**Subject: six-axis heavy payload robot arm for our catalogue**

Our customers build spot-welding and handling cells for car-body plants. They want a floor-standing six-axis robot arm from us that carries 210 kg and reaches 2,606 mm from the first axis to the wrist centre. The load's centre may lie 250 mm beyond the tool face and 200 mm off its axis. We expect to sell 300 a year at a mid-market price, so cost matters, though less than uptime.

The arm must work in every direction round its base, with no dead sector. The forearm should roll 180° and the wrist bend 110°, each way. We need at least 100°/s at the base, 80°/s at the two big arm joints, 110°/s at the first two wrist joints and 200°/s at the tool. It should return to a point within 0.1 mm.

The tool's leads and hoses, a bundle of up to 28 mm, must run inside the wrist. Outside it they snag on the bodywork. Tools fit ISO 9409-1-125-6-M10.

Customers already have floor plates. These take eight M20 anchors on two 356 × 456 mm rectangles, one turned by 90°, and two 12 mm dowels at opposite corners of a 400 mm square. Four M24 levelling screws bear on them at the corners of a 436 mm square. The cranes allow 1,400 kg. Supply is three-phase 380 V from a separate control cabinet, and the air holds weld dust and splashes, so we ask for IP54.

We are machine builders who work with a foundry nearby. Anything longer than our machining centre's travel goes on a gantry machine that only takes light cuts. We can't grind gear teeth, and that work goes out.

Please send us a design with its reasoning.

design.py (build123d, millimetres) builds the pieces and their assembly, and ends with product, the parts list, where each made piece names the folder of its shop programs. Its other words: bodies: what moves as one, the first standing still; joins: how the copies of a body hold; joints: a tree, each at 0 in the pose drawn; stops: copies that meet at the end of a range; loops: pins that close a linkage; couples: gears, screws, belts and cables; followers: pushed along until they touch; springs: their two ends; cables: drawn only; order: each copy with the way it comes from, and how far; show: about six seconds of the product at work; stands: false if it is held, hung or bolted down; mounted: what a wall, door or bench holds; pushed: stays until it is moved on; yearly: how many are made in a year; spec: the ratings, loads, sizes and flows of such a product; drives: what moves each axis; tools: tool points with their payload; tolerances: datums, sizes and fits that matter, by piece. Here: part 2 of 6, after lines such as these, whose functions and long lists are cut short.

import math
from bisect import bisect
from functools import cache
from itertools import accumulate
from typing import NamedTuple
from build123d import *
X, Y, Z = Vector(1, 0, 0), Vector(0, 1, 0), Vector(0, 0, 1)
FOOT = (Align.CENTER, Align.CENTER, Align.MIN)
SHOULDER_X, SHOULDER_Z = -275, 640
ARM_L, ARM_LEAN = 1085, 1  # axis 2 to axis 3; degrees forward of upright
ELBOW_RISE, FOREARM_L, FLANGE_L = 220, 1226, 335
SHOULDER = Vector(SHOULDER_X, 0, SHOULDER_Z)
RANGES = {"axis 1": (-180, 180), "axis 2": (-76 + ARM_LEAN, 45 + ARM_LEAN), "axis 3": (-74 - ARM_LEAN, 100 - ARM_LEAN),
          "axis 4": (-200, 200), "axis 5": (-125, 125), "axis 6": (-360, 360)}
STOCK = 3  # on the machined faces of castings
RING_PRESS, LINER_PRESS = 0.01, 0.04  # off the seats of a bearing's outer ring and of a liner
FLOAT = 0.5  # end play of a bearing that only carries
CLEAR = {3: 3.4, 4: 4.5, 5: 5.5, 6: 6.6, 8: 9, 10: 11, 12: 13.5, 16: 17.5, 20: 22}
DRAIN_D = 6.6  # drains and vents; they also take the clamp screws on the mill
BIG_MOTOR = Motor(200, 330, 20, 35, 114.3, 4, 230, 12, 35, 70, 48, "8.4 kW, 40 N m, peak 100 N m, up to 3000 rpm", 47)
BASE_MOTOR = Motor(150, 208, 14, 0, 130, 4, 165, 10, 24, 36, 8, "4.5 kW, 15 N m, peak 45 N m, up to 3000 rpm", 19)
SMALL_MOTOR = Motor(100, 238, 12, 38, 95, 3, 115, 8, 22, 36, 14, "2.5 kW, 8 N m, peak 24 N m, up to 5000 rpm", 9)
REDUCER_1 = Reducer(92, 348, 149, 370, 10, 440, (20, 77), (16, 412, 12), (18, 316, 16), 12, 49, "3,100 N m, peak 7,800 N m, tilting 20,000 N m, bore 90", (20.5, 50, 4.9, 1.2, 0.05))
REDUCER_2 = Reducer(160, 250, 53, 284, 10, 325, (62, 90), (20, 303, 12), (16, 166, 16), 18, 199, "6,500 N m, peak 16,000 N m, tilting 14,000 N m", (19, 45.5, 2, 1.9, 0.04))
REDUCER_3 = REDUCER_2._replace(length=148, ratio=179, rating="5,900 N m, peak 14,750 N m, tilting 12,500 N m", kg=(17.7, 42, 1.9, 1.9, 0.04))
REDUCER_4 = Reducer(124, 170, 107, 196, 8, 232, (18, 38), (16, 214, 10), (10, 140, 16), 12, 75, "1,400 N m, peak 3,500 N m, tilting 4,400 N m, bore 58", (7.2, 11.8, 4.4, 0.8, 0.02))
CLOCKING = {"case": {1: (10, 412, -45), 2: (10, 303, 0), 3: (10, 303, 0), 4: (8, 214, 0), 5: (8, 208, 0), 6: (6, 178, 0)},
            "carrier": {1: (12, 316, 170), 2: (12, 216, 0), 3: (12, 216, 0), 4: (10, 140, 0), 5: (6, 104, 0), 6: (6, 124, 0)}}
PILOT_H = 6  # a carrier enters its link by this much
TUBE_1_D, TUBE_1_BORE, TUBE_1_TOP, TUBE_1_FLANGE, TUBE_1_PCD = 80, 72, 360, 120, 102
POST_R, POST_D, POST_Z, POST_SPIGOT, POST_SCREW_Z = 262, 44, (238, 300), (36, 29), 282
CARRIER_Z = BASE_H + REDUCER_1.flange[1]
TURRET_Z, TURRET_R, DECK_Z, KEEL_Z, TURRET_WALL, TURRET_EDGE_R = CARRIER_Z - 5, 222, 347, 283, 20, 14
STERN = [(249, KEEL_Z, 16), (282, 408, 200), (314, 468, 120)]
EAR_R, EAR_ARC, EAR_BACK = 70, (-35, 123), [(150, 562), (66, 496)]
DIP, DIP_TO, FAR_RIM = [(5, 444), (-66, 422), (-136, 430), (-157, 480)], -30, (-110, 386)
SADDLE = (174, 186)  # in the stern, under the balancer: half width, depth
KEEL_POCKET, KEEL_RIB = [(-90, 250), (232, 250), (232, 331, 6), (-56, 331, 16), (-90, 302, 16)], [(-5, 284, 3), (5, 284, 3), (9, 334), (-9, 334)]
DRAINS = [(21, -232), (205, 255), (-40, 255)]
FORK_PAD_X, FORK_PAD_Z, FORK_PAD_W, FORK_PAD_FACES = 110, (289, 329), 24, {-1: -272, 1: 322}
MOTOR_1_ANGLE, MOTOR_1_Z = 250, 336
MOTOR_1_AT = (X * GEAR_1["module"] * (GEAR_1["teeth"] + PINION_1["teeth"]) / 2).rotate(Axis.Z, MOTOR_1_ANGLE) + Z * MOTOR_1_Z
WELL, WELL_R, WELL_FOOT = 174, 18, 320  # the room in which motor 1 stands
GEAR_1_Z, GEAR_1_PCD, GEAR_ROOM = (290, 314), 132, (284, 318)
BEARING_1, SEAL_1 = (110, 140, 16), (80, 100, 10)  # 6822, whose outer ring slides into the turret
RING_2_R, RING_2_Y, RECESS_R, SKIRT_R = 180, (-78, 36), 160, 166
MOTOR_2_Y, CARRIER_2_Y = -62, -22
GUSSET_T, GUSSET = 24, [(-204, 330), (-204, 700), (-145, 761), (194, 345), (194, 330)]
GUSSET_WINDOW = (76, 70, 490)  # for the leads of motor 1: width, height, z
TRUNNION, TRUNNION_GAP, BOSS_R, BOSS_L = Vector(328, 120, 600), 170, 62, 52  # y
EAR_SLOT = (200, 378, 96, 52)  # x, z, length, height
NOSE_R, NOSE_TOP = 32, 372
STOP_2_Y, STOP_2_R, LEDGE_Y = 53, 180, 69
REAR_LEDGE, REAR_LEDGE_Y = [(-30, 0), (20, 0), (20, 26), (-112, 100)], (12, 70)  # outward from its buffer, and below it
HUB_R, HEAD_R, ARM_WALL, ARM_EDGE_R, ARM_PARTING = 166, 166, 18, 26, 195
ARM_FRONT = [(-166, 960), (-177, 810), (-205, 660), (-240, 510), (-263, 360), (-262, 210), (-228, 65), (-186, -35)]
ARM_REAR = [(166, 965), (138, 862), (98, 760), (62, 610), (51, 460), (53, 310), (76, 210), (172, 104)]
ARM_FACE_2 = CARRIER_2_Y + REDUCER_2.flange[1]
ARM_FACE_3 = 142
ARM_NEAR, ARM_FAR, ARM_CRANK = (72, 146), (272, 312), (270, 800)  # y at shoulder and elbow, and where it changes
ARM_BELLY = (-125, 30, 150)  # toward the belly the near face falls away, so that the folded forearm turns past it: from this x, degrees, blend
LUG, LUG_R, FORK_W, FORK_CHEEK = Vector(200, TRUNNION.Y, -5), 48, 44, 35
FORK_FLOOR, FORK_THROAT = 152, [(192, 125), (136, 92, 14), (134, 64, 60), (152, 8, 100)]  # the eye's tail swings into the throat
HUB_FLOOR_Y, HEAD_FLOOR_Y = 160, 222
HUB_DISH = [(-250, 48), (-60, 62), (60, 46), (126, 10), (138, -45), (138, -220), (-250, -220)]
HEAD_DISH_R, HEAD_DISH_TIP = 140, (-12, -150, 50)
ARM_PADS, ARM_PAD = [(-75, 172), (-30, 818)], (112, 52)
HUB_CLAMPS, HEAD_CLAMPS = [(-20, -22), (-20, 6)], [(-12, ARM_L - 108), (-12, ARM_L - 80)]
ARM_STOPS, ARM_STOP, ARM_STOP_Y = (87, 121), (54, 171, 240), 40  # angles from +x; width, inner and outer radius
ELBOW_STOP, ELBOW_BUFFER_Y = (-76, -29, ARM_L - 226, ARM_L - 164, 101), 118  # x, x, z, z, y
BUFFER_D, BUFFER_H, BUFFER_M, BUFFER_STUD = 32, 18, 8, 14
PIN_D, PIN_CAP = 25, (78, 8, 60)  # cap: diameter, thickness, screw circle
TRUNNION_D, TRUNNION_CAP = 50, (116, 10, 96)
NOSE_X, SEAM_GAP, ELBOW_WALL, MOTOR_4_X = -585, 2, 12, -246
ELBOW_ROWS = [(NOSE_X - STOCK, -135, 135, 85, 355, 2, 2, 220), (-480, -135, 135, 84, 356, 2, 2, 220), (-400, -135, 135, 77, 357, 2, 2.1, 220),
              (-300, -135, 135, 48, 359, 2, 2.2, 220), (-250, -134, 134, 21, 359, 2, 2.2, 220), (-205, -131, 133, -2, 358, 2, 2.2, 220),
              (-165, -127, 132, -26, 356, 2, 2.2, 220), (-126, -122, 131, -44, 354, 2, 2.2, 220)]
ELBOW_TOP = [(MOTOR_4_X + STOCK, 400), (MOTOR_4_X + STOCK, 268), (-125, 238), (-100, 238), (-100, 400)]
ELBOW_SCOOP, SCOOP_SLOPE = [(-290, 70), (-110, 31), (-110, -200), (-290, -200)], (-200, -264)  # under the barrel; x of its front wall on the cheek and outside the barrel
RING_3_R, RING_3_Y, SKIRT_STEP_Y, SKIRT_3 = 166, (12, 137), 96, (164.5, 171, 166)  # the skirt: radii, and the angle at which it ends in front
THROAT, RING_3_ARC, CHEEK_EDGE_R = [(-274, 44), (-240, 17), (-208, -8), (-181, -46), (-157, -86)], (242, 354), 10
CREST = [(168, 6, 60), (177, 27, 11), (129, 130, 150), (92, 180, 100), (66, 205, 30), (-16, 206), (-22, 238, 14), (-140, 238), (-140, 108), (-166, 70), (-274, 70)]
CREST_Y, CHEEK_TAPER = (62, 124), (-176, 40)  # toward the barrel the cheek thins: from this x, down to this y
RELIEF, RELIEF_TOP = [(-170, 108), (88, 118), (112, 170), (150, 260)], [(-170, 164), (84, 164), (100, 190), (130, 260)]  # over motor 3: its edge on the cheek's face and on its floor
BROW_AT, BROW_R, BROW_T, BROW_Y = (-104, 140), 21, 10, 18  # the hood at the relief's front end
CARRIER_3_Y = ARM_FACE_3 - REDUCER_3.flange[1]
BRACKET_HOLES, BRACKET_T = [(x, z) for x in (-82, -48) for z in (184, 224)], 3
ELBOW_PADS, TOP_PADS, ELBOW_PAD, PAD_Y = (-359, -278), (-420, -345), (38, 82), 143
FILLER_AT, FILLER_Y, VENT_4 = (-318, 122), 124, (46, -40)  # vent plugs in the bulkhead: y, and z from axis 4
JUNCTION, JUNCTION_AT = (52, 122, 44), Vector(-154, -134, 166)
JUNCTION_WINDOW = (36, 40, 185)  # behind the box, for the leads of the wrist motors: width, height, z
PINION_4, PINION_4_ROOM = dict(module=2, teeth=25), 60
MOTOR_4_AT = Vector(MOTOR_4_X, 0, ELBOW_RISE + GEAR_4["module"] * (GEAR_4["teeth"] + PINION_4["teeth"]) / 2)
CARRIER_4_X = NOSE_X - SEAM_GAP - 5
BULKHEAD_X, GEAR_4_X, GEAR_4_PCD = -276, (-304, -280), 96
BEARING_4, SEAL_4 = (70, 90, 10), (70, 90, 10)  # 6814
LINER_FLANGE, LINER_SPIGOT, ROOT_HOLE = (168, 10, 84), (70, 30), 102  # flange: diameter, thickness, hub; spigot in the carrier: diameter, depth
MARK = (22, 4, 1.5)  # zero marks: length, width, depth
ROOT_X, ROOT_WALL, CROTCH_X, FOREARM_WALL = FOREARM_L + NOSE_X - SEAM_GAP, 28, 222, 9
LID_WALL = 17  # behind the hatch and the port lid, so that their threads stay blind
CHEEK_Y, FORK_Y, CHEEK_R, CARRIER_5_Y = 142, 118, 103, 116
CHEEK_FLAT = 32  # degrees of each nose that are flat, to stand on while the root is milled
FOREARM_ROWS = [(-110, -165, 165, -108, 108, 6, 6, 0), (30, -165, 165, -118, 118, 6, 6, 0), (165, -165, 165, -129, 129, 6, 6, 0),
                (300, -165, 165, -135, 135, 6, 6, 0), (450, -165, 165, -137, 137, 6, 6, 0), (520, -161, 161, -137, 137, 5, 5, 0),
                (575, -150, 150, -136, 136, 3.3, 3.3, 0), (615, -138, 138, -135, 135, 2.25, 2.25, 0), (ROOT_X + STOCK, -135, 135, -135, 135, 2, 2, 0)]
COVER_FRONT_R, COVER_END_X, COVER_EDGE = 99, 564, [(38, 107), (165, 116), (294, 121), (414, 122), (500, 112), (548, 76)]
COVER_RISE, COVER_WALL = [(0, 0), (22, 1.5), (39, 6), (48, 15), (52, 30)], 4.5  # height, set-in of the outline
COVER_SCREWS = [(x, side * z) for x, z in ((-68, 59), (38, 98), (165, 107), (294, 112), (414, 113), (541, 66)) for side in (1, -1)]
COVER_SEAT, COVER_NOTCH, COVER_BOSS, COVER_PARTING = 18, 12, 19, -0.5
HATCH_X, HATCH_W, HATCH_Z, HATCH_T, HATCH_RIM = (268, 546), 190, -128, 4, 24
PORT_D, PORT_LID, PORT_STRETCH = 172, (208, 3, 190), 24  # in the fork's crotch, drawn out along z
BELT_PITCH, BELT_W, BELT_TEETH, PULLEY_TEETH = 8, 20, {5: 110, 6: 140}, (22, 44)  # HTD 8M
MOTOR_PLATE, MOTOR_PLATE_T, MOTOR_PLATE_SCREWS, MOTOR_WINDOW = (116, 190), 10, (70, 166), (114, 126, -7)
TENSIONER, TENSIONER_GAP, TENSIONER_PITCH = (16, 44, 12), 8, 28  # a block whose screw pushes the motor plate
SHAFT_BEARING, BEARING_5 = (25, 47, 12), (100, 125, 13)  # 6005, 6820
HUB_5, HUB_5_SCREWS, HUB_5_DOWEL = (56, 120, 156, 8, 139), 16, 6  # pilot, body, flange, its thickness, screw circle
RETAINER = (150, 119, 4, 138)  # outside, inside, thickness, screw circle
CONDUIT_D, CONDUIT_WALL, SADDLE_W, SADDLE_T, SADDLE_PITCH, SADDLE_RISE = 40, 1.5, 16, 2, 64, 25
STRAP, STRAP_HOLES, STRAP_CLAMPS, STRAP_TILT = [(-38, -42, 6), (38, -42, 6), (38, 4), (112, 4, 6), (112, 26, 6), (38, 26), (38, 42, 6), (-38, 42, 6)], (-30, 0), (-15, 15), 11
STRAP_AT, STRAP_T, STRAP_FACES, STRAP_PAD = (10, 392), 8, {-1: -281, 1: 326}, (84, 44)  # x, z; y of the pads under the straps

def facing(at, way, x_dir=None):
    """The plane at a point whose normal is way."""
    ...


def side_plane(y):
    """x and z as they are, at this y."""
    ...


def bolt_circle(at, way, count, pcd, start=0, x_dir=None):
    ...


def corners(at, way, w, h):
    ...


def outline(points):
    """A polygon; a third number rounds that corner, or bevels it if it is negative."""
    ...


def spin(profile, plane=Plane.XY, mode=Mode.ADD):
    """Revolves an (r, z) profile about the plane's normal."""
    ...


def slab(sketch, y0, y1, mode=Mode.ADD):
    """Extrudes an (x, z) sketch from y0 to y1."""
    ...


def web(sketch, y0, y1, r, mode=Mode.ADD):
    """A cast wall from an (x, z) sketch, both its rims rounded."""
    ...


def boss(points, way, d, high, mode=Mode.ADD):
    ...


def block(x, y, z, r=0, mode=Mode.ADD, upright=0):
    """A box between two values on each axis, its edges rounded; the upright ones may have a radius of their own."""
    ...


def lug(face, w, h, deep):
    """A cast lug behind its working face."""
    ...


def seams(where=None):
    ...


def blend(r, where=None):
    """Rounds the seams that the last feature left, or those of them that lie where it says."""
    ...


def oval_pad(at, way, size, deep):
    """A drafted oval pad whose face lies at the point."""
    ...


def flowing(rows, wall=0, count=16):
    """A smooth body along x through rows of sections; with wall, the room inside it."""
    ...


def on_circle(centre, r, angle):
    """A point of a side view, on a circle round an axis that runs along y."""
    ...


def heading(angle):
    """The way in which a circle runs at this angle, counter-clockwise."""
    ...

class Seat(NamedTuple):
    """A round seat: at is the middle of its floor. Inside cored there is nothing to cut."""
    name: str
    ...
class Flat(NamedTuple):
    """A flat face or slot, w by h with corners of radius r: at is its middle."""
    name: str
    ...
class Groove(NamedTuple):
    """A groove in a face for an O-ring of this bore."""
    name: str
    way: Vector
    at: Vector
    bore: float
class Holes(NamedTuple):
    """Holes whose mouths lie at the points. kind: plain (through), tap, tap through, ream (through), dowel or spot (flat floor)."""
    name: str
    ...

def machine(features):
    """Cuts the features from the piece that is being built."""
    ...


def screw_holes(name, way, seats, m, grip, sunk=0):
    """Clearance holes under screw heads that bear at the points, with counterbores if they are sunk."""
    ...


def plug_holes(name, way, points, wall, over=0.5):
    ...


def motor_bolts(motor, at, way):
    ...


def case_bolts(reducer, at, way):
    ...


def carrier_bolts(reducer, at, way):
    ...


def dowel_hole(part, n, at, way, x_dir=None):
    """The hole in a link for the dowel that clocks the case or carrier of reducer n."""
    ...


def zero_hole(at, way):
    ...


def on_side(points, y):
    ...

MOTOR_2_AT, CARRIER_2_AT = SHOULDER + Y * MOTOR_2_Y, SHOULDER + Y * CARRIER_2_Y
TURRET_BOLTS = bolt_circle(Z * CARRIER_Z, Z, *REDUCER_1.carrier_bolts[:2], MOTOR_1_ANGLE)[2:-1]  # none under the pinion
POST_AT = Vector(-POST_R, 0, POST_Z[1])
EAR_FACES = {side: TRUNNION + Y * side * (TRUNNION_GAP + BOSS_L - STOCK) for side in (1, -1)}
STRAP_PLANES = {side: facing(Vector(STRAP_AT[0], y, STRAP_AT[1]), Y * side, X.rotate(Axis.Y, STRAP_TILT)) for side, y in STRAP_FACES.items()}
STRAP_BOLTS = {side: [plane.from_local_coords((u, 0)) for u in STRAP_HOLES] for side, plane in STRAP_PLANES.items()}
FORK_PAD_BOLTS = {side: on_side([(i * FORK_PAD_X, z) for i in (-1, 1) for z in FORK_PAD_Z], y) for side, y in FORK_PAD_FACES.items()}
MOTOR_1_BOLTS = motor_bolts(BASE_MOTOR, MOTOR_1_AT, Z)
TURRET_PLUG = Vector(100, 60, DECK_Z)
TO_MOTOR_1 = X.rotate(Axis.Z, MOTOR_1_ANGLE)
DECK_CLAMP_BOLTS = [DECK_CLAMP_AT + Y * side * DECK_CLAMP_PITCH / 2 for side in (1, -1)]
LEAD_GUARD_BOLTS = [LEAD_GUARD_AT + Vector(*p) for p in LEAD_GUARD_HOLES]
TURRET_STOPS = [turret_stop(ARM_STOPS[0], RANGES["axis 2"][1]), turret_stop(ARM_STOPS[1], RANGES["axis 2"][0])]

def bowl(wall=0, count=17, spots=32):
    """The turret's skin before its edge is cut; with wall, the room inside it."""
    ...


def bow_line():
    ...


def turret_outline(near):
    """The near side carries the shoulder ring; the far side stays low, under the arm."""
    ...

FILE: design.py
def turret_room():
    """Inside the wall: over the deck, between bow and stern, and under the shoulder ring."""
    bow = bow_line()
    with BuildSketch() as side:
        with BuildLine():
            inner = Spline(*[bow @ t + Z.cross(bow % t) * TURRET_WALL for t in (0.2, 0.35, 0.5, 0.65, 0.8, 0.9)])
            stern = [(x - TURRET_WALL, z) for x, z, _ in STERN]
            Polyline(inner @ 1, *stern, (TRUNNION.X + EAR_R - TURRET_WALL, TRUNNION.Z - 30), (500, TRUNNION.Z - 30), (500, 800), (DIP[1][0], 800), (DIP[1][0], DIP[-1][1] + 40), (SHOULDER_X, SHOULDER_Z - RING_2_R / 2), inner @ 0)
        make_face()
        with Locations((0, DECK_Z)):
            Rectangle(1000, 200, align=(Align.CENTER, Align.MAX), mode=Mode.SUBTRACT)
        with Locations((SHOULDER_X, SHOULDER_Z)):
            Circle(RING_2_R + 2, mode=Mode.SUBTRACT)
        fillet(side.vertices().sort_by(Axis.X)[0], 12)
        fillet(side.vertices().group_by(Axis.Y)[0], 20)
    with BuildPart() as room:
        add(bowl(TURRET_WALL))
        slab(side.sketch, -400, 400, Mode.INTERSECT)
    return room.part


def turret_wall():
    skin, room = bowl(), turret_room()
    with BuildPart() as wall:
        for y in (-400, 400):
            with BuildPart() as side:
                add(skin)
                slab(turret_outline(y < 0), *sorted((y, LEDGE_Y)), Mode.INTERSECT)
                fillet([e for e in side.edges() if e.bounding_box().size.Y > 0.01 and e.geom_type != GeomType.LINE], TURRET_EDGE_R)
                add(room, mode=Mode.SUBTRACT)
    return wall.part


@cache
def turret_casting():
    axis_2 = facing(SHOULDER, Y, -Z)
    well_x, well_y = [(c - WELL / 2, c + WELL / 2) for c in (MOTOR_1_AT.X, MOTOR_1_AT.Y)]
    (rear, rear_way), (front, front_way) = TURRET_STOPS
    rear_out, front_out = Y.cross(rear_way), front_way.cross(Y)
    with BuildPart(mode=Mode.PRIVATE) as foot:
        spin([(0, TURRET_Z), (TURRET_R - 1.5, TURRET_Z), (TURRET_R, DECK_Z - 8), (0, DECK_Z - 8)])
        spin([(0, TURRET_Z + 1), (62, TURRET_Z + 1), (64, WELL_FOOT, -6), (96, WELL_FOOT, -3), (98, DECK_Z - 8), (0, DECK_Z - 8)], facing(MOTOR_1_AT - Z * MOTOR_1_Z, Z))
        block((TURRET_R - 20, KEEL_POCKET[1][0] + 4), (-40, 90), (KEEL_Z + 4, DECK_Z - 10))  # ties the stern to the foot
        boss([min(MOTOR_1_BOLTS, key=lambda p: p.Y - p.X)], -Z, 26, 30)
        for side, y in FORK_PAD_FACES.items():  # pads for the fork-lift brackets, and a rib between them
            with BuildSketch(mode=Mode.PRIVATE) as pads:
                with Locations(*[(i * FORK_PAD_X, sum(FORK_PAD_Z) / 2) for i in (1, -1)]):
                    SlotCenterToCenter(FORK_PAD_Z[1] - FORK_PAD_Z[0], FORK_PAD_W, rotation=90)
            web(pads.sketch, *sorted((side * (TURRET_R - 45), y)), 2)
            slab(outline(KEEL_RIB), *sorted((side * (TURRET_R - 20), y - side * 28)))
    with BuildPart() as casting:
        add(turret_wall())
        with BuildSketch(facing(TRUNNION - X * 100, X)):
            Ellipse(*SADDLE)
        extrude(amount=300, mode=Mode.SUBTRACT)
        spin([(0, POST_Z[1] - STOCK), (NOSE_R - 1, POST_Z[1] - STOCK), (NOSE_R + 1, NOSE_TOP, -10), (0, NOSE_TOP)], facing(X * -POST_R, Z))
        for side in (1, -1):
            spin([(0, TRUNNION_GAP - 1), (BOSS_R, TRUNNION_GAP - 1, -3), (BOSS_R, TRUNNION_GAP + BOSS_L, -4), (0, TRUNNION_GAP + BOSS_L)], facing(TRUNNION, Y * side))
            boss([TRUNNION + Y * side * (TRUNNION_GAP - 5)], Y * side, TRUNNION_D - 4 * STOCK, BOSS_L + 10, Mode.SUBTRACT)
            oval_pad(STRAP_PLANES[side].from_local_coords((sum(STRAP_HOLES) / 2, 0)), Y * side, STRAP_PAD, 18)
            with BuildSketch(side_plane(TRUNNION.Y + side * 80 - 200 * (side < 0))):
                with Locations(EAR_SLOT[:2]):
                    SlotOverall(*EAR_SLOT[2:])
            extrude(amount=200, dir=Y * side, mode=Mode.SUBTRACT)
            fillet(Wire.combine(seams()).sort_by(Axis.Y)[-(side > 0)].edges(), 4)
        slab(outline(KEEL_POCKET), -400, 400, Mode.SUBTRACT)
        add(foot.part)
        spin([(0, DECK_Z - 8), (84, DECK_Z - 8), (64, TUBE_1_TOP - 4), (0, TUBE_1_TOP - 4)])
        web(outline(GUSSET), RING_2_Y[0] + 1, RING_2_Y[0] + GUSSET_T, 8)
        # The arm's stops sweep over the ring between two ledges, which carry the buffers.
        ledges = [rear - rear_way * 12 + rear_out * k for k in (-60, 60)] + [SHOULDER + Vector(k, 0, 250) for k in (250, -250)] + [front + front_out * k for k in (60, -60)]
        slab(outline([(p.X, p.Z) for p in ledges]), RING_2_Y[1], LEDGE_Y + 1, Mode.SUBTRACT)
        web(outline([(p.X, p.Z) for out, back in REAR_LEDGE for p in [rear + rear_out * out - rear_way * back]]), *REAR_LEDGE_Y, 3)
        # the motor's recess, the room for reducer 2, the well of motor 1 and the room for the centre gear
        spin([(0, -300), (RECESS_R + 6, -300), (RECESS_R, MOTOR_2_Y - STOCK, -5), (0, MOTOR_2_Y - STOCK)], axis_2, Mode.SUBTRACT)
        spin([(0, -100), (50, -100), (50, CARRIER_2_Y + PILOT_H), (SKIRT_R, CARRIER_2_Y + PILOT_H, -3), (SKIRT_R + 2, 90), (0, 90)], axis_2, Mode.SUBTRACT)
        block(well_x, (well_y[0], RING_2_Y[0]), (MOTOR_1_Z + STOCK, SHOULDER_Z + RING_2_R), 3, Mode.SUBTRACT, WELL_R)
        block((SHOULDER_X - 2 * RING_2_R, MOTOR_1_AT.X), (-200, RING_2_Y[0]), (SHOULDER_Z, SHOULDER_Z + 2 * RING_2_R), 0, Mode.SUBTRACT)  # a flat land on the ring's rim, for the vise
        block([MOTOR_1_AT.X + i * GUSSET_WINDOW[0] / 2 for i in (-1, 1)], (-100, -30), [GUSSET_WINDOW[2] + i * GUSSET_WINDOW[1] / 2 for i in (-1, 1)], 12, Mode.SUBTRACT)
        spin([(0, 250), (GEAR_ROOM[0] / 2 + 2, 250), (GEAR_ROOM[0] / 2, GEAR_ROOM[1], -2), (44, GEAR_ROOM[1]), (44, 400), (0, 400)], mode=Mode.SUBTRACT)
    return casting.part


TURRET_CUTS = [
    Seat("carrier recess", -Z, Z * CARRIER_Z, REDUCER_1.carrier_d, CARRIER_Z - TURRET_Z, GEAR_ROOM[0], fit=CARRIER_Z - TURRET_Z),
    Groove("carrier groove", -Z, Z * CARRIER_Z, 338),
    Seat("bearing seat", -Z, Z * (GEAR_ROOM[1] + BEARING_1[2] + FLOAT), BEARING_1[1], BEARING_1[2] + FLOAT, 88, fit=BEARING_1[2] + FLOAT),
    Seat("bearing relief", -Z, Z * (GEAR_ROOM[1] + BEARING_1[2] + 4), BEARING_1[1] - 10, 4.5, 88),
    Seat("seal seat", -Z, Z * (GEAR_ROOM[1] + BEARING_1[2] + 5 + SEAL_1[2]), SEAL_1[1], SEAL_1[2] + 1, 88, fit=SEAL_1[2] + 1),
    Holes("carrier threads", -Z, TURRET_BOLTS, "tap", 16, 31),
    dowel_hole("carrier", 1, Z * CARRIER_Z, -Z, TO_MOTOR_1),
    Seat("post seat", -Z, POST_AT, 2 * NOSE_R + 4, 16),
    Seat("post socket", -Z, POST_AT + Z * (POST_SPIGOT[1] + 1), POST_SPIGOT[0], POST_SPIGOT[1] + 1, fit=POST_SPIGOT[1] + 1),
    Holes("post thread", -Z, [POST_AT + Z * (POST_SPIGOT[1] + 1)], "tap", 16, 26),
    Flat("motor 1 face", Z, MOTOR_1_AT, *[BASE_MOTOR.side + 4] * 2, r=8),
    Seat("motor 1 spigot", Z, MOTOR_1_AT - Z * 5, BASE_MOTOR.spigot_d, 5, fit=5),
    Seat("pinion room", Z, MOTOR_1_AT - Z * 49, 100, 44.5),
    Groove("motor 1 groove", Z, MOTOR_1_AT, 136),
    Holes("motor 1 threads", Z, MOTOR_1_BOLTS[1:], "tap", 10, 19),
    Holes("motor 1 threads, over the gear", Z, MOTOR_1_BOLTS[:1], "tap through", 10, MOTOR_1_Z - GEAR_ROOM[1] + 1),
    plug_holes("grease port", Z, [TURRET_PLUG], DECK_Z - GEAR_ROOM[1] + 1),
    Holes("drains", -Z, [Vector(*p, KEEL_POCKET[2][1]) for p in DRAINS], "plain", DRAIN_D, DECK_Z - KEEL_POCKET[2][1] + 2),
    Holes("clamp threads", Z, DECK_CLAMP_BOLTS, "tap", 6, 14),
    Holes("guard threads", Z, LEAD_GUARD_BOLTS, "tap", 6, 14),
    # At the zero of axis 1, a gauge pin drops through this hole into the dowel hole of the reducer's case
    Holes("gauge hole", -Z, bolt_circle(Z * TURRET_Z, Z, 1, *CLOCKING["case"][1][1:]), "ream", CLOCKING["case"][1][0], DECK_Z + 1 - TURRET_Z),
    zero_hole(SHOULDER + Vector(0, RING_2_Y[1] - 14, RING_2_R), Z),
    Seat("motor 2 face", -Y, MOTOR_2_AT, 2 * RECESS_R - 24, STOCK + 1, 100),
    Seat("motor 2 spigot", -Y, MOTOR_2_AT + Y * 6, BIG_MOTOR.spigot_d, 6, 100, fit=6),
    Groove("motor 2 groove", -Y, MOTOR_2_AT, 124),
    *screw_holes("carrier 2 holes", -Y, carrier_bolts(REDUCER_2, MOTOR_2_AT + Y * 17, -Y), 16, 30, 17),
    Holes("motor 2 threads", -Y, motor_bolts(BIG_MOTOR, MOTOR_2_AT, -Y), "tap", 12, 23),
    Seat("carrier 2 recess", Y, CARRIER_2_AT, REDUCER_2.carrier_d, PILOT_H, 100, fit=PILOT_H),
    Groove("carrier 2 groove", Y, CARRIER_2_AT, 120),
    dowel_hole("carrier", 2, CARRIER_2_AT, Y),
    *[cut for side, at in EAR_FACES.items() for cut in (
        Seat("trunnion face", Y * side, at, 2 * BOSS_R + 4, STOCK + 1),
        Seat("trunnion bore", Y * side, at - Y * side * (BOSS_L - 1), TRUNNION_D, BOSS_L - 1, fit=BOSS_L - 1),
        Holes("trunnion threads", Y * side, bolt_circle(at, Y * side, 10, TRUNNION_CAP[2]), "tap", 6, 14),
        Holes("strap threads", Y * side, STRAP_BOLTS[side], "tap", 6, 12),
        Holes("fork pad threads", Y * side, FORK_PAD_BOLTS[side], "tap", 10, 18))],
    *[Holes("buffer thread", way, [at], "tap", BUFFER_M, BUFFER_STUD + 2) for at, way in TURRET_STOPS],
]


def make_turret():
    with BuildPart() as turret:
        add(turret_casting())
        machine(TURRET_CUTS)
    return turret.part


# ======================================================================== lower arm
HUB_AT, HEAD_AT = Y * ARM_FACE_2, Vector(0, ARM_FACE_3, ARM_L)
PIN_AT = Vector(LUG.X, ARM_FAR[0], LUG.Z)
CLAMP_Y = {"hub": HUB_FLOOR_Y + 16, "head": HEAD_FLOOR_Y + 14}
ARM_SADDLES = on_side(HUB_CLAMPS, CLAMP_Y["hub"]) + on_side(HEAD_CLAMPS, CLAMP_Y["head"])
ARM_PLUGS = on_side([(60, -90), (-90, -60)], HUB_FLOOR_Y) + on_side([(-98, ARM_L), (80, ARM_L + 50)], HEAD_FLOOR_Y)
ARM_BUFFER = Vector(ELBOW_STOP[1], ELBOW_BUFFER_Y, ELBOW_STOP[3] - BUFFER_D / 2)


def arm_outline(inset, lug=True):
    """The lower arm from the side, set in all round: head, front, hub, the balancer's lug and the back."""
    def rim(x, z, r, angle):
        return (x + (r - inset) * math.cos(math.radians(angle)), z + (r - inset) * math.sin(math.radians(angle)))

    def run(a, points, b, turn_a, turn_b):
        ways = [Vector(-math.sin(math.radians(t)), math.cos(math.radians(t))) for t in (turn_a, turn_b)]
        chain = [Vector(*p) for p in (a, *points, b)]
        moved = [p + Z.cross((c - o).normalized()) * inset for o, p, c in zip(chain, chain[1:], chain[2:])]
        return Edge.make_spline([chain[0], *moved, chain[-1]], ways)

    head, hub, eye = (0, ARM_L, HEAD_R), (0, 0, HUB_R), (LUG.X, LUG.Z, LUG_R)
    edges = [Edge.make_three_point_arc(*[rim(*head, a) for a in (5, 90, 180)]), run(rim(*head, 180), ARM_FRONT, rim(*hub, 215), 180, 215),
             Edge.make_three_point_arc(*[rim(*hub, a) for a in (215, 270, 325)])]
    if lug:
        edges += [run(rim(*hub, 325), [], rim(*eye, 290), 325, 290), Edge.make_three_point_arc(*[rim(*eye, a) for a in (290, 350, 35)]),
                  run(rim(*eye, 35), ARM_REAR[::-1], rim(*head, 5), 35, 5)]
    else:
        edges += [Edge.make_three_point_arc(*[rim(*hub, a) for a in (325, 350, 15)]), run(rim(*hub, 15), [(130, 122), *ARM_REAR[-2::-1]], rim(*head, 5), 15, 5)]
    return Wire(edges)


def arm_body(inset, lug):
    """The outline, drafted both ways from the parting, between the cranked near and far faces and the slope of the belly."""
    slope = math.tan(math.radians(1.2))
    rings = [side_plane(y) * arm_outline(inset + slope * abs(y - ARM_PARTING), lug) for y in (50, ARM_PARTING, 330)]
    low, high, bend = -250, ARM_L + 250, 600
    faces = [(ARM_NEAR[0] + inset, low), (ARM_FAR[0] - inset, low), (ARM_FAR[0] - inset, ARM_CRANK[0], bend), (ARM_FAR[1] - inset, ARM_CRANK[1], bend),
             (ARM_FAR[1] - inset, high), (ARM_NEAR[1] + inset, high), (ARM_NEAR[1] + inset, ARM_CRANK[1], bend), (ARM_NEAR[0] + inset, ARM_CRANK[0], bend)]
    (x, fall, r), wide = ARM_BELLY, 300
    with BuildPart(mode=Mode.PRIVATE) as depth:
        extrude(Plane.YZ * outline(faces), wide, both=True)
        belly = facing(Vector(x, ARM_NEAR[0], 0), -Y.rotate(Axis.Z, -fall)).offset(-inset)
        split(bisect_by=belly, keep=Keep.BOTTOM)
        crease = depth.faces().filter_by(belly)[0].edges()
        fillet([e for e in crease if e.center().X > 1 - wide and abs(e.tangent_at(0.5).Z) > 0.5], r - inset)
    with BuildPart(mode=Mode.PRIVATE) as body:
        add(Solid.make_loft(rings, ruled=True))
        add(depth.part, mode=Mode.INTERSECT)
        level = [e for e in body.edges() if abs(e.center().Y - ARM_PARTING) > 30 and abs(e.tangent_at(0.5).Y) < 0.5]
        rim = [e for e in level if e.geom_type != GeomType.LINE]
        fillet(rim, ARM_EDGE_R - inset)
    return body.part


@cache
def arm_skin():
    with BuildPart() as skin:
        add(arm_body(0, True))
        for at, r in ((HUB_AT, HUB_R - 3), (HEAD_AT, HEAD_R - 3)):
            spin([(0, -STOCK), (r - 1, -STOCK), (r, 34), (0, 34)], facing(at, Y))
        width, inner, outer = ARM_STOP
        for angle in ARM_STOPS:
            plane = facing(X.rotate(Axis.Y, -angle) * (inner + outer) / 2 + Y * (ARM_NEAR[0] + 24), -Y, X.rotate(Axis.Y, -angle))
            with BuildPart(mode=Mode.PRIVATE) as stop:
                with BuildSketch(plane):
                    RectangleRounded(outer - inner, width, 8)
                extrude(amount=ARM_NEAR[0] + 24 - ARM_STOP_Y, taper=1.2)
                fillet(stop.edges().group_by(Axis.Y)[0], 4)
            add(stop.part)
        x0, x1, z0, z1, y = ELBOW_STOP
        block((x1 - 10, x1 + 92), (ARM_FACE_3, ARM_NEAR[1] + 10), (z0 + 14, z1 - 13), 1.5)
        block((x0, x1), (y, ARM_NEAR[1] + 10), (z0, z1), 3)
        for (x, z), y in zip(ARM_PADS, ARM_FAR):
            oval_pad(Vector(x, y + 12, z), Y, ARM_PAD, 18)
            blend(6)
        spin([(0, -10), (PIN_CAP[0] / 2 + 2, -10), (PIN_CAP[0] / 2 + 1, STOCK), (0, STOCK)], facing(PIN_AT, Y))
    return skin.part


@cache
def arm_room():
    """What the cores form: the hollow shaft of the arm, and the two dishes by which the harness enters and leaves it."""
    with BuildPart() as room:
        add(arm_body(ARM_WALL, False))
        block((-400, 400), (0, 400), (ARM_L - 60, ARM_L + 300), 0, Mode.SUBTRACT)
        boss([HUB_AT - Y * 20], Y, 2 * HUB_R + 4, HUB_FLOOR_Y - ARM_FACE_2 + 20, Mode.SUBTRACT)
        boss([HEAD_AT - Y * 20], Y, 2 * HEAD_R + 4, HEAD_FLOOR_Y - ARM_FACE_3 + 20, Mode.SUBTRACT)
        slab(outline([(126, 150), (126, -200), (300, -200), (300, 150)]), 0, 400, Mode.SUBTRACT)  # the lug's root stays solid
        with BuildSketch(mode=Mode.PRIVATE) as dish:
            with BuildLine():
                Spline(*HUB_DISH[:4])
                Polyline(*HUB_DISH[3:], HUB_DISH[0])
            make_face()
            fillet(dish.vertices(), 30)
        web(dish.sketch, HUB_FLOOR_Y, ARM_FAR[0] + 40, 6)
        x, z, r = HEAD_DISH_TIP
        far = Vector(x, z).length
        turn, spread = math.atan2(z, x), math.acos((HEAD_DISH_R - r) / far)
        big = [(HEAD_DISH_R * math.cos(turn + t), ARM_L + HEAD_DISH_R * math.sin(turn + t)) for t in (spread, math.pi, -spread)]
        small = [(x + r * math.cos(turn + t), ARM_L + z + r * math.sin(turn + t)) for t in (-spread, 0, spread)]
        with BuildSketch(mode=Mode.PRIVATE) as drop:
            with BuildLine():
                ThreePointArc(*big)
                Line(big[2], small[0])
                ThreePointArc(*small)
                Line(small[2], big[0])
            make_face()
        web(drop.sketch, HEAD_FLOOR_Y, ARM_FAR[1] + 40, 8)
        for clamps, y in ((HUB_CLAMPS, CLAMP_Y["hub"]), (HEAD_CLAMPS, CLAMP_Y["head"])):
            (x, z0), (_, z1) = clamps
            block((x - 44, x + 44), (y - 30, y), (z0 - 12, z1 + 12), 3, Mode.SUBTRACT)
    return room.part


def fork_outline(throat):
    """The slot in the lug for the balancer's eye."""
    return outline([(FORK_FLOOR, LUG.Z - 130), (LUG.X + 90, LUG.Z - 130), (LUG.X + 90, throat[0][1]), *throat])


@cache
def arm_casting():
    with BuildPart() as casting:
        add(arm_skin())
        add(arm_room(), mode=Mode.SUBTRACT)
        for at, unit in ((HUB_AT, REDUCER_2), (HEAD_AT, REDUCER_3)):
            deep, r = unit.length - unit.flange[1] + 4, unit.body_d / 2
            spin([(0, -10), (r - STOCK, -10), (r - STOCK - 2, deep, 3), (0, deep)], facing(at, Y), Mode.SUBTRACT)
        web(fork_outline(FORK_THROAT), LUG.Y - FORK_W / 2, LUG.Y + FORK_W / 2, 4, Mode.SUBTRACT)
        web(fork_outline([FORK_THROAT[0], (FORK_FLOOR, LUG.Z + 24, 30)]), LUG.Y + FORK_W / 2 + FORK_CHEEK, ARM_FAR[0] - FORK_CHEEK, 8, Mode.SUBTRACT)  # keeps the lug's wall even
    return casting.part

ARM_CUTS = [
    *[cut for n, at, unit in ((2, HUB_AT, REDUCER_2), (3, HEAD_AT, REDUCER_3)) for deep in [unit.length - unit.flange[1] + 2] for cut in (
        Seat(f"reducer {n} face", -Y, at, unit.flange_d + 10, STOCK + 0.5, unit.body_d - 10),
        Seat(f"reducer {n} spigot", -Y, at + Y * deep, unit.body_d, deep, unit.body_d - 12, fit=deep),
        Holes(f"reducer {n} threads", -Y, case_bolts(unit, at, -Y), "tap", 12, 22),
        dowel_hole("case", n, at, -Y))],
    zero_hole(Vector(0, ARM_STOP_Y + 16, ARM_STOP[2]), Z),
    zero_hole(Vector(HEAD_R, ARM_PARTING - 10, ARM_L), X),
    Seat("pin face", Y, PIN_AT, PIN_CAP[0] + 8, STOCK + 1),
    Holes("pin bore", Y, [PIN_AT], "ream", PIN_D, ARM_FAR[0] - ARM_NEAR[0] + 1),
    Holes("pin threads", Y, bolt_circle(PIN_AT, Y, 8, PIN_CAP[2]), "tap", 6, 14),
    Holes("clamp threads", Y, [p + X * side * SADDLE_PITCH / 2 for p in ARM_SADDLES for side in (1, -1)], "tap", 6, 12),
    Holes("pad threads", Y, [Vector(x + i * 40, y + 12, z) for (x, z), y in zip(ARM_PADS, ARM_FAR) for i in (-1, 0, 1)], "tap", 10, 14),
    plug_holes("grease ports", Y, ARM_PLUGS, 20),
    Holes("buffer thread", X, [ARM_BUFFER], "tap", BUFFER_M, BUFFER_STUD + 2),
]


def make_lower_arm():
    with BuildPart() as arm:
        add(arm_casting())
        machine(ARM_CUTS)
    return arm.part


# ======================================================================== elbow housing
MOTOR_3_AT, CARRIER_3_AT = Y * RING_3_Y[0], Y * CARRIER_3_Y
AXIS_4 = Z * ELBOW_RISE
SPIGOT_4 = SMALL_MOTOR.spigot_h + 0.1  # the end of the motor's spigot presses an O-ring
CASE_4_AT = AXIS_4 + X * (CARRIER_4_X + REDUCER_4.flange[1])
JUNCTION_BOLTS = [JUNCTION_AT + Z * side * (JUNCTION[1] / 2 - 9) for side in (1, -1)]
FILLERS = {side: Vector(FILLER_AT[0], side * FILLER_Y, FILLER_AT[1]) for side in (1, -1)}
VENTS_4 = [AXIS_4 + Vector(MOTOR_4_X + STOCK, side * VENT_4[0], VENT_4[1]) for side in (1, -1)]
FOLD_BUFFER = Vector(ELBOW_STOP[0] - BUFFER_H - 2, ELBOW_BUFFER_Y, -205).rotate(Axis.Y, -RANGES["axis 3"][0] - ARM_LEAN)
FOLD_WAY = X.rotate(Axis.Y, -RANGES["axis 3"][0] - ARM_LEAN)


OPEN_STOP = [Vector(ELBOW_STOP[1] + BUFFER_H + 2, 0, -r).rotate(Axis.Y, -RANGES["axis 3"][1] - ARM_LEAN) for r in (100, 250)]  # the face that meets the arm's buffer


def elbow_cheek():
    """The plate that carries motor 3 and reducer 3."""
    face, (first, last) = RING_3_Y[0] - STOCK, [on_circle(Vector(), RING_3_R, a) for a in RING_3_ARC]
    with BuildSketch() as side:
        with BuildLine():
            Spline(*THROAT, first, tangents=[Vector(*THROAT[1]) - Vector(*THROAT[0]), heading(RING_3_ARC[0])])
            ThreePointArc(first, (0, -RING_3_R), last)
            Polyline(last, last + heading(RING_3_ARC[1]) * 8, *[p[:2] for p in CREST], THROAT[0])
        make_face()
        for u, v, r in [p for p in CREST if len(p) > 2]:
            fillet(side.vertices().sort_by_distance((u, v, 0))[0], r)
    with BuildPart() as cheek:
        slab(side.sketch, face, CREST_Y[1])
        near, far = [f.edges() for f in cheek.faces().filter_by(Axis.Y).sort_by(Axis.Y)]
        fillet([e for e in near if e.center().X > CREST[5][0] or e.center().Z < THROAT[0][1]], CHEEK_EDGE_R)
        rings = [side_plane(y) * Wire.make_polygon([*edge, (edge[0][0], edge[-1][1])]) for y, edge in ((face - 1, RELIEF), (CREST_Y[0], RELIEF_TOP))]
        with BuildPart(mode=Mode.SUBTRACT) as relief:
            add(Solid.make_loft(rings, ruled=True))
            fillet(relief.faces().sort_by(Axis.Y)[-1].edges().sort_by(Axis.Z)[0], 20)
        with BuildSketch(mode=Mode.PRIVATE) as brow:
            with BuildLine():
                CenterArc(BROW_AT, BROW_R, 20, 140)
                offset(amount=BROW_T / 2)
            make_face()
        web(brow.sketch, BROW_Y, CREST_Y[0] + 6, 3)
        # Behind its lower half the arm's stop passes.
        stop = [(p.X, p.Z) for p in OPEN_STOP]
        slab(outline([*stop, (250, -250), (-300, -250), (-300, CREST[-3][1]), CREST[-3]]), SKIRT_STEP_Y, 200, Mode.SUBTRACT)
        extrude(Plane.XY * outline([(CHEEK_TAPER[0], SKIRT_STEP_Y + 1), (-300, SKIRT_STEP_Y + 1), (-300, CHEEK_TAPER[1])]), 120, both=True, mode=Mode.SUBTRACT)
        with BuildSketch(mode=Mode.PRIVATE) as skirt:
            Circle(SKIRT_3[1])
            Polygon(*stop, (250, -250), (-250, -250), *[tuple(on_circle(Vector(), r, SKIRT_3[2])) for r in (250, 100)], align=None, mode=Mode.SUBTRACT)
        slab(skirt.sketch, SKIRT_STEP_Y - 4, RING_3_Y[1])
    return cheek.part


@cache
def elbow_casting():
    axis_3, axis_4 = facing(Vector(), Y), facing(AXIS_4, X)
    with BuildPart(mode=Mode.PRIVATE) as scoop:
        face = RING_3_Y[0] - STOCK
        extrude(Plane.XY * outline([(-100, face), (SCOOP_SLOPE[0], face, 16), (SCOOP_SLOPE[1], -160), (-100, -160)]), 200, both=True)
        slab(outline(ELBOW_SCOOP), -200, 100, Mode.INTERSECT)
        fillet([e for e in scoop.edges() if e.center().Z > 0 and e.center().X < ELBOW_SCOOP[1][0] - 1 and e.center().Y > -150], 8)
    with BuildPart(mode=Mode.PRIVATE) as room:
        add(flowing(ELBOW_ROWS, ELBOW_WALL))
        block((NOSE_X - 20, CASE_4_AT.X + 40), (-200, 200), (-200, 400), 0, Mode.SUBTRACT)
        block((BULKHEAD_X, MOTOR_4_X + STOCK), (-200, 200), (-200, 400), 0, Mode.SUBTRACT)
        block((MOTOR_4_X, 0), (-200, 200), (-200, 72), 0, Mode.SUBTRACT)
    with BuildPart() as casting:
        add(flowing(ELBOW_ROWS))
        block((JUNCTION_AT.X - 24, JUNCTION_AT.X + 24), (JUNCTION_AT.Y, -80), (JUNCTION_AT.Z - 66, JUNCTION_AT.Z + 66), 3)
        slab(outline(ELBOW_TOP), -200, 200, Mode.SUBTRACT)
        add(scoop.part, mode=Mode.SUBTRACT)
        for x in TOP_PADS:
            oval_pad(Vector(x, 0, ELBOW_RISE + PAD_Y + 2), Z, ELBOW_PAD, 20)
            blend(4)
        half = SMALL_MOTOR.side / 2 + 3
        block((MOTOR_4_X - 52, MOTOR_4_X + STOCK + 1), (-half, half), (MOTOR_4_AT.Z - half - 8, MOTOR_4_AT.Z + half), 3)
        for at in motor_bolts(SMALL_MOTOR, MOTOR_4_AT, X):
            if at.Z > MOTOR_4_AT.Z:
                spin([(0, -104), (10, -96, 6), (11, -40), (0, -40)], facing(at, X))
        for side in (1, -1):
            for x in ELBOW_PADS:
                oval_pad(Vector(x, side * PAD_Y, ELBOW_RISE), Y * side, ELBOW_PAD, 20)
                blend(4)
            boss([FILLERS[side]], -Y * side, 26, 36)
            blend(4)
        lug(facing(FOLD_BUFFER - Y * 14, FOLD_WAY, Y), 66, 46, 44)  # carries the buffer for folding
        add(room.part, mode=Mode.SUBTRACT)
        w, h, z = JUNCTION_WINDOW
        block((JUNCTION_AT.X - w / 2, JUNCTION_AT.X + w / 2), (JUNCTION_AT.Y - 20, -60), (z - h / 2, z + h / 2), 8, Mode.SUBTRACT)
        add(elbow_cheek())
        near = REDUCER_3.body_d / 2 + 7
        spin([(0, -10), (50, -10), (50, CARRIER_3_Y + PILOT_H), (near, CARRIER_3_Y + PILOT_H, -3), (near + 1, SKIRT_STEP_Y),
              (SKIRT_3[0], SKIRT_STEP_Y), (SKIRT_3[0] + 1, 160), (0, 160)], axis_3, Mode.SUBTRACT)
        nose, body = REDUCER_4.flange_d / 2 - 1, REDUCER_4.body_d / 2 - STOCK
        spin([(0, NOSE_X - 10), (nose, NOSE_X - 10), (nose, CASE_4_AT.X - STOCK), (body, CASE_4_AT.X - STOCK), (body, -400), (39, -400), (39, -200), (0, -200)], axis_4, Mode.SUBTRACT)
        boss([MOTOR_4_AT + X * 10], -X, PINION_4_ROOM, 74, Mode.SUBTRACT)
    return casting.part


ELBOW_CUTS = [
    Seat("nose face", -X, AXIS_4 + X * NOSE_X, 290, STOCK + 1, REDUCER_4.flange_d - 4),
    Seat("reducer 4 face", -X, CASE_4_AT, REDUCER_4.flange_d + 4, CASE_4_AT.X - NOSE_X + 0.5, REDUCER_4.body_d - 8),
    Seat("reducer 4 spigot", -X, CASE_4_AT + X * 42, REDUCER_4.body_d, 42, REDUCER_4.body_d - 8, fit=42),
    Holes("reducer 4 threads", -X, case_bolts(REDUCER_4, CASE_4_AT, -X), "tap", 10, 19),
    dowel_hole("case", 4, CASE_4_AT, -X),
    Flat("motor 4 face", X, MOTOR_4_AT - Z * 3, 122, 128, STOCK + 2),
    Seat("motor 4 spigot", X, MOTOR_4_AT - X * SPIGOT_4, SMALL_MOTOR.spigot_d, SPIGOT_4, PINION_4_ROOM, fit=SPIGOT_4),
    Groove("motor 4 groove", X, MOTOR_4_AT - X * SPIGOT_4, 70),
    Seat("seal face", X, AXIS_4 + X * MOTOR_4_X, BEARING_4[1] + 8, STOCK + 1, 78),
    Seat("bearing and seal seat", X, AXIS_4 + X * (MOTOR_4_X - 25), BEARING_4[1] - RING_PRESS, 25, 78, fit=25),
    Seat("bearing shoulder", X, AXIS_4 + X * (BULKHEAD_X - 1), BEARING_4[1] - 6, 7, 78),
    Holes("motor 4 threads", X, motor_bolts(SMALL_MOTOR, MOTOR_4_AT, X), "tap", 8, 16),
    plug_holes("vents", X, VENTS_4, MOTOR_4_X + STOCK - BULKHEAD_X + 1),
    Flat("motor 3 face", -Y, MOTOR_3_AT, *[BIG_MOTOR.side + 4] * 2, r=20),
    Seat("motor 3 spigot", -Y, MOTOR_3_AT + Y * 6, BIG_MOTOR.spigot_d, 6, 100, fit=6),
    Groove("motor 3 groove", -Y, MOTOR_3_AT, 124),
    *screw_holes("carrier 3 holes", -Y, carrier_bolts(REDUCER_3, MOTOR_3_AT + Y * 17, -Y), 16, 30, 17),
    Holes("motor 3 threads", -Y, motor_bolts(BIG_MOTOR, MOTOR_3_AT, -Y), "tap", 12, 23),
    Holes("junction box threads", -Y, JUNCTION_BOLTS, "tap", 5, 10),
    Seat("carrier 3 recess", Y, CARRIER_3_AT, REDUCER_3.carrier_d, PILOT_H, 100, fit=PILOT_H),
    Groove("carrier 3 groove", Y, CARRIER_3_AT, 120),
    dowel_hole("carrier", 3, CARRIER_3_AT, Y),
    zero_hole(Vector(RING_3_R + 1, SKIRT_STEP_Y - 16, 0), X),
    *[cut for side, y in zip((-1, 1), CREST_Y) for cut in (
        Flat("zero mark", Y * side, Vector(NOSE_X + MARK[0] / 2 - 2, side * (135 - MARK[2]), ELBOW_RISE), MARK[0] + 4, MARK[1], 3, MARK[1] / 2),
        Holes("pad threads", Y * side, on_side([(x, ELBOW_RISE + i * 30) for x in ELBOW_PADS for i in (1, -1)], side * PAD_Y), "tap", 8, 13),
        Holes("bracket threads", Y * side, on_side(BRACKET_HOLES, y), "tap", 6, 13),
        plug_holes("grease port", Y * side, [FILLERS[side]], 46))],
    Holes("top pad threads", Z, [Vector(x, i * 30, ELBOW_RISE + PAD_Y + 2) for x in TOP_PADS for i in (1, -1)], "tap", 8, 13),
    Holes("buffer thread", FOLD_WAY, [FOLD_BUFFER], "tap", BUFFER_M, BUFFER_STUD + 2),
]


def make_elbow_housing():
    with BuildPart() as housing:
        add(elbow_casting())
        machine(ELBOW_CUTS)
    return housing.part


# ======================================================================== forearm and its covers
def belt_centres(teeth):
    """The distance at which a belt of so many teeth is taut on the two pulleys."""
    small, big = [n * BELT_PITCH / math.tau for n in PULLEY_TEETH]
    c = teeth * BELT_PITCH / 2
    for _ in range(40):
        a = math.asin((big - small) / c)
        c = (teeth * BELT_PITCH - big * (math.pi + 2 * a) - small * (math.pi - 2 * a)) / (2 * math.cos(a))
    return c


DRIVE_SIDE = {5: 1, 6: -1}
WRIST_MOTOR_AT = {n: Vector(belt_centres(BELT_TEETH[n]), side * CHEEK_Y, 0) for n, side in DRIVE_SIDE.items()}
CARRIER_4_AT = X * (FOREARM_L + CARRIER_4_X)
ROOT_INSIDE = X * (ROOT_X - ROOT_WALL)
HATCH_AT = Vector(sum(HATCH_X) / 2, 0, HATCH_Z)
HATCH_HOLES = [(i * ((HATCH_X[1] - HATCH_X[0]) / 2 - 12), j * (HATCH_W / 2 - 12)) for i in (-1, -1 / 3, 1 / 3, 1) for j in (1, -1)]
HATCH_BOLTS = [HATCH_AT + Vector(*p) for p in HATCH_HOLES]
ON_PORT_FACE = facing(X * CROTCH_X, -X, -Y)
PORT_HOLES = [(p.X, p.Y + math.copysign(PORT_STRETCH / 2, p.Y)) for p in bolt_circle(Vector(), Z, 6, PORT_LID[2], 30)]
TENSIONER_X = -MOTOR_PLATE[0] / 2 - TENSIONER_GAP - TENSIONER[0] / 2  # from its motor
TENSIONER_HOLES = [(0, side * TENSIONER_PITCH / 2) for side in (1, -1)]
ROOT_SEAT = Seat("flange seat", -X, ROOT_INSIDE, LINER_FLANGE[0] + 4, STOCK + 1, ROOT_HOLE)  # back-faced through the liner hole


def port_outline(d):
    with BuildSketch() as sketch:
        SlotCenterToCenter(PORT_STRETCH, d, rotation=90)
    return sketch.sketch


def cover_outline(inset, wall=0):
    """A side cover's outline, set in; its tail draws in faster, so that it runs out into the forearm."""
    tail, inset = inset * 2.2 + wall * 1.15, inset + wall
    r = COVER_FRONT_R - inset
    half = [(-r * math.cos(a), r * math.sin(a)) for a in map(math.radians, (0, 28, 56, 82))]
    half += [(x - tail * max(x - 400, 0) / (COVER_END_X - 400), z - inset * min(z / 112, 1)) for x, z in COVER_EDGE] + [(COVER_END_X - tail, 0)]
    along = [0, 48, 96, 142, 194, 322, 451, 571, 658, 718, 796]
    return Wire([Edge.make_spline([Vector(x, side * z) for x, z in half], [Y * side, -Y * side], parameters=along, scale=False) for side in (1, -1)])


@cache
def forearm_casting():
    with BuildPart(mode=Mode.PRIVATE) as room:
        add(flowing(FOREARM_ROWS, FOREARM_WALL, count=24))
        block((CROTCH_X + LID_WALL, ROOT_INSIDE.X - STOCK), (-CHEEK_Y + 20, CHEEK_Y - 20), (HATCH_Z + LID_WALL, 200), 10, Mode.INTERSECT)
    with BuildPart() as casting:
        add(flowing(FOREARM_ROWS, count=24))
        with BuildSketch(mode=Mode.PRIVATE) as cheek:
            with BuildLine():
                upper, lower = [CenterArc((0, 0), CHEEK_R, side * 105, side * (75 - CHEEK_FLAT)) for side in (1, -1)]
                flat = CHEEK_R * math.tan(math.radians(CHEEK_FLAT / 2))
                Polyline(upper @ 1, (-CHEEK_R, flat), (-CHEEK_R, -flat), lower @ 1)
                Polyline(lower @ 0, (150, -147), (700, -147), (700, 147), (150, 147), upper @ 0)
            make_face()
        slab(cheek.sketch, -CHEEK_Y - STOCK, CHEEK_Y + STOCK, Mode.INTERSECT)
        block((-200, CROTCH_X), (-FORK_Y, FORK_Y), (-200, 200), 10, Mode.SUBTRACT)
        add(room.part, mode=Mode.SUBTRACT)
        block((HATCH_X[0] - 3, HATCH_X[1] + 3), (-200, 200), (-200, HATCH_Z), 0, Mode.SUBTRACT)
        block((HATCH_X[0] + HATCH_RIM, HATCH_X[1] - HATCH_RIM), (HATCH_RIM - HATCH_W / 2, HATCH_W / 2 - HATCH_RIM), (-200, -60), 12, Mode.SUBTRACT)
        extrude(ON_PORT_FACE.offset(10) * port_outline(PORT_D), 40, dir=X, mode=Mode.SUBTRACT)
        boss([ROOT_INSIDE - X * 10], X, ROOT_HOLE - 2 * STOCK, ROOT_WALL + 20, Mode.SUBTRACT)
        w, h, z = MOTOR_WINDOW
        for at in WRIST_MOTOR_AT.values():
            block((at.X - w / 2, at.X + w / 2), (at.Y * 0.6, at.Y * 1.2), (z - h / 2, z + h / 2), 4, Mode.SUBTRACT)
        boss([Y * -200], Y, RETAINER[1] - 2 * STOCK, 400, Mode.SUBTRACT)
    return casting.part


FOREARM_CUTS = [
    *[cut for n, side in DRIVE_SIDE.items() for cut in (
        Flat("cover face", Y * side, Vector(245, side * CHEEK_Y, 0), 760, 300, r=25),
        Holes("cover threads", Y * side, on_side(COVER_SCREWS, side * CHEEK_Y), "tap", 5, 13),
        Holes("motor plate threads", Y * side, corners(WRIST_MOTOR_AT[n], Y * side, *MOTOR_PLATE_SCREWS), "tap through", 8, 21),
        Holes("tensioner threads", Y * side, [WRIST_MOTOR_AT[n] + Vector(TENSIONER_X, 0, z) for _, z in TENSIONER_HOLES], "tap", 5, 10),
        Flat("zero mark", Y * side, Vector(ROOT_X - MARK[0] / 2 + 2, side * (135 - MARK[2]), 0), MARK[0] + 4, MARK[1], 6, MARK[1] / 2))],
    Seat("hub bore", Y, Y * (FORK_Y - 1), HUB_5[1], CHEEK_Y - FORK_Y + 1, RETAINER[1] - 2 * STOCK, fit=CHEEK_Y - FORK_Y + 1),
    Holes("hub threads", Y, bolt_circle(Y * CHEEK_Y, Y, HUB_5_SCREWS, HUB_5[4], 180 / HUB_5_SCREWS), "tap", 8, 17),
    Holes("hub dowel", Y, bolt_circle(Y * CHEEK_Y, Y, 1, HUB_5[4]), "dowel", HUB_5_DOWEL, HUB_5_DOWEL),
    Seat("bearing shoulder", -Y, Y * (1 - FORK_Y), RETAINER[1], CHEEK_Y - FORK_Y + 1.5, RETAINER[1] - 2 * STOCK),
    Seat("bearing seat", -Y, Y * (BEARING_5[2] + 2 * FLOAT - CHEEK_Y), BEARING_5[1], BEARING_5[2] + 2 * FLOAT, RETAINER[1], fit=BEARING_5[2] + 2 * FLOAT),
    Holes("retainer threads", -Y, bolt_circle(Y * -CHEEK_Y, -Y, 6, RETAINER[3]), "tap", 5, 11),
    Seat("root face", X, X * ROOT_X, 280, STOCK + 1, ROOT_HOLE - 2 * STOCK),
    Seat("carrier 4 recess", X, CARRIER_4_AT, REDUCER_4.carrier_d, ROOT_X - CARRIER_4_AT.X, ROOT_HOLE - 2 * STOCK, fit=ROOT_X - CARRIER_4_AT.X),
    Groove("carrier 4 groove", X, CARRIER_4_AT, 112),
    dowel_hole("carrier", 4, CARRIER_4_AT, X),
    Seat("liner hole", X, ROOT_INSIDE - X * (STOCK + 1), ROOT_HOLE, ROOT_WALL, ROOT_HOLE - 2 * STOCK),
    ROOT_SEAT,
    Holes("carrier 4 holes", X, carrier_bolts(REDUCER_4, CARRIER_4_AT, X), "plain", CLEAR[REDUCER_4.carrier_bolts[2]], ROOT_WALL - 4),
    zero_hole(Vector(0, -(FORK_Y + CHEEK_Y) / 2, CHEEK_R + 3), Z),
    Holes("port threads", -X, [ON_PORT_FACE.from_local_coords(p) for p in PORT_HOLES], "tap", 5, 10),
    Holes("hatch threads", -Z, HATCH_BOLTS, "tap", 5, 10),
]


def make_forearm():
    with BuildPart() as forearm:
        add(forearm_casting())
        machine(FOREARM_CUTS)
    return forearm.part


@cache
def cover_skin():
    with BuildPart() as skin:
        for rings in ([(COVER_PARTING, 0), *COVER_RISE[1:]], [(COVER_PARTING, 0), (-STOCK, 0.2)]):
            add(Solid.make_loft([Pos(0, 0, h) * cover_outline(inset) for h, inset in rings]))
        for x, y in COVER_SCREWS:  # each screw lies in a notch that opens to the edge
            out = Vector(x - min(max(x, 0), COVER_END_X - COVER_FRONT_R), y).normalized()
            with BuildSketch(facing(Vector(x, y, COVER_SEAT + 2), Z, out)):
                SlotCenterPoint((10, 0), (0, 0), COVER_NOTCH)
            extrude(amount=COVER_RISE[-1][0] - COVER_SEAT, taper=-1.2, mode=Mode.SUBTRACT)
    return skin.part


@cache
def cover_casting():
    """The joint face is z = 0."""
    top = COVER_RISE[-1][0] - COVER_WALL
    with BuildPart(mode=Mode.PRIVATE) as room:
        add(Solid.make_loft([Pos(0, 0, h * top / COVER_RISE[-1][0] if h else -STOCK - 1) * cover_outline(inset, COVER_WALL) for h, inset in COVER_RISE]))
        with Locations(*[(x, y, -STOCK - 2) for x, y in COVER_SCREWS]):
            Cone(COVER_BOSS / 2, COVER_BOSS / 2 + 1.5, top + 7, align=FOOT, mode=Mode.SUBTRACT)
    with BuildPart() as casting:
        add(cover_skin())
        add(room.part, mode=Mode.SUBTRACT)
    return casting.part


COVER_CUTS = [
    Flat("joint face", -Z, X * 232, 720, 300, r=25),
    *screw_holes("screw holes", Z, [Vector(x, y, COVER_SEAT) for x, y in COVER_SCREWS], 5, COVER_SEAT, 2),
]


def make_side_cover():
    with BuildPart() as cover:
        add(cover_casting())
        machine(COVER_CUTS)
    return cover.part
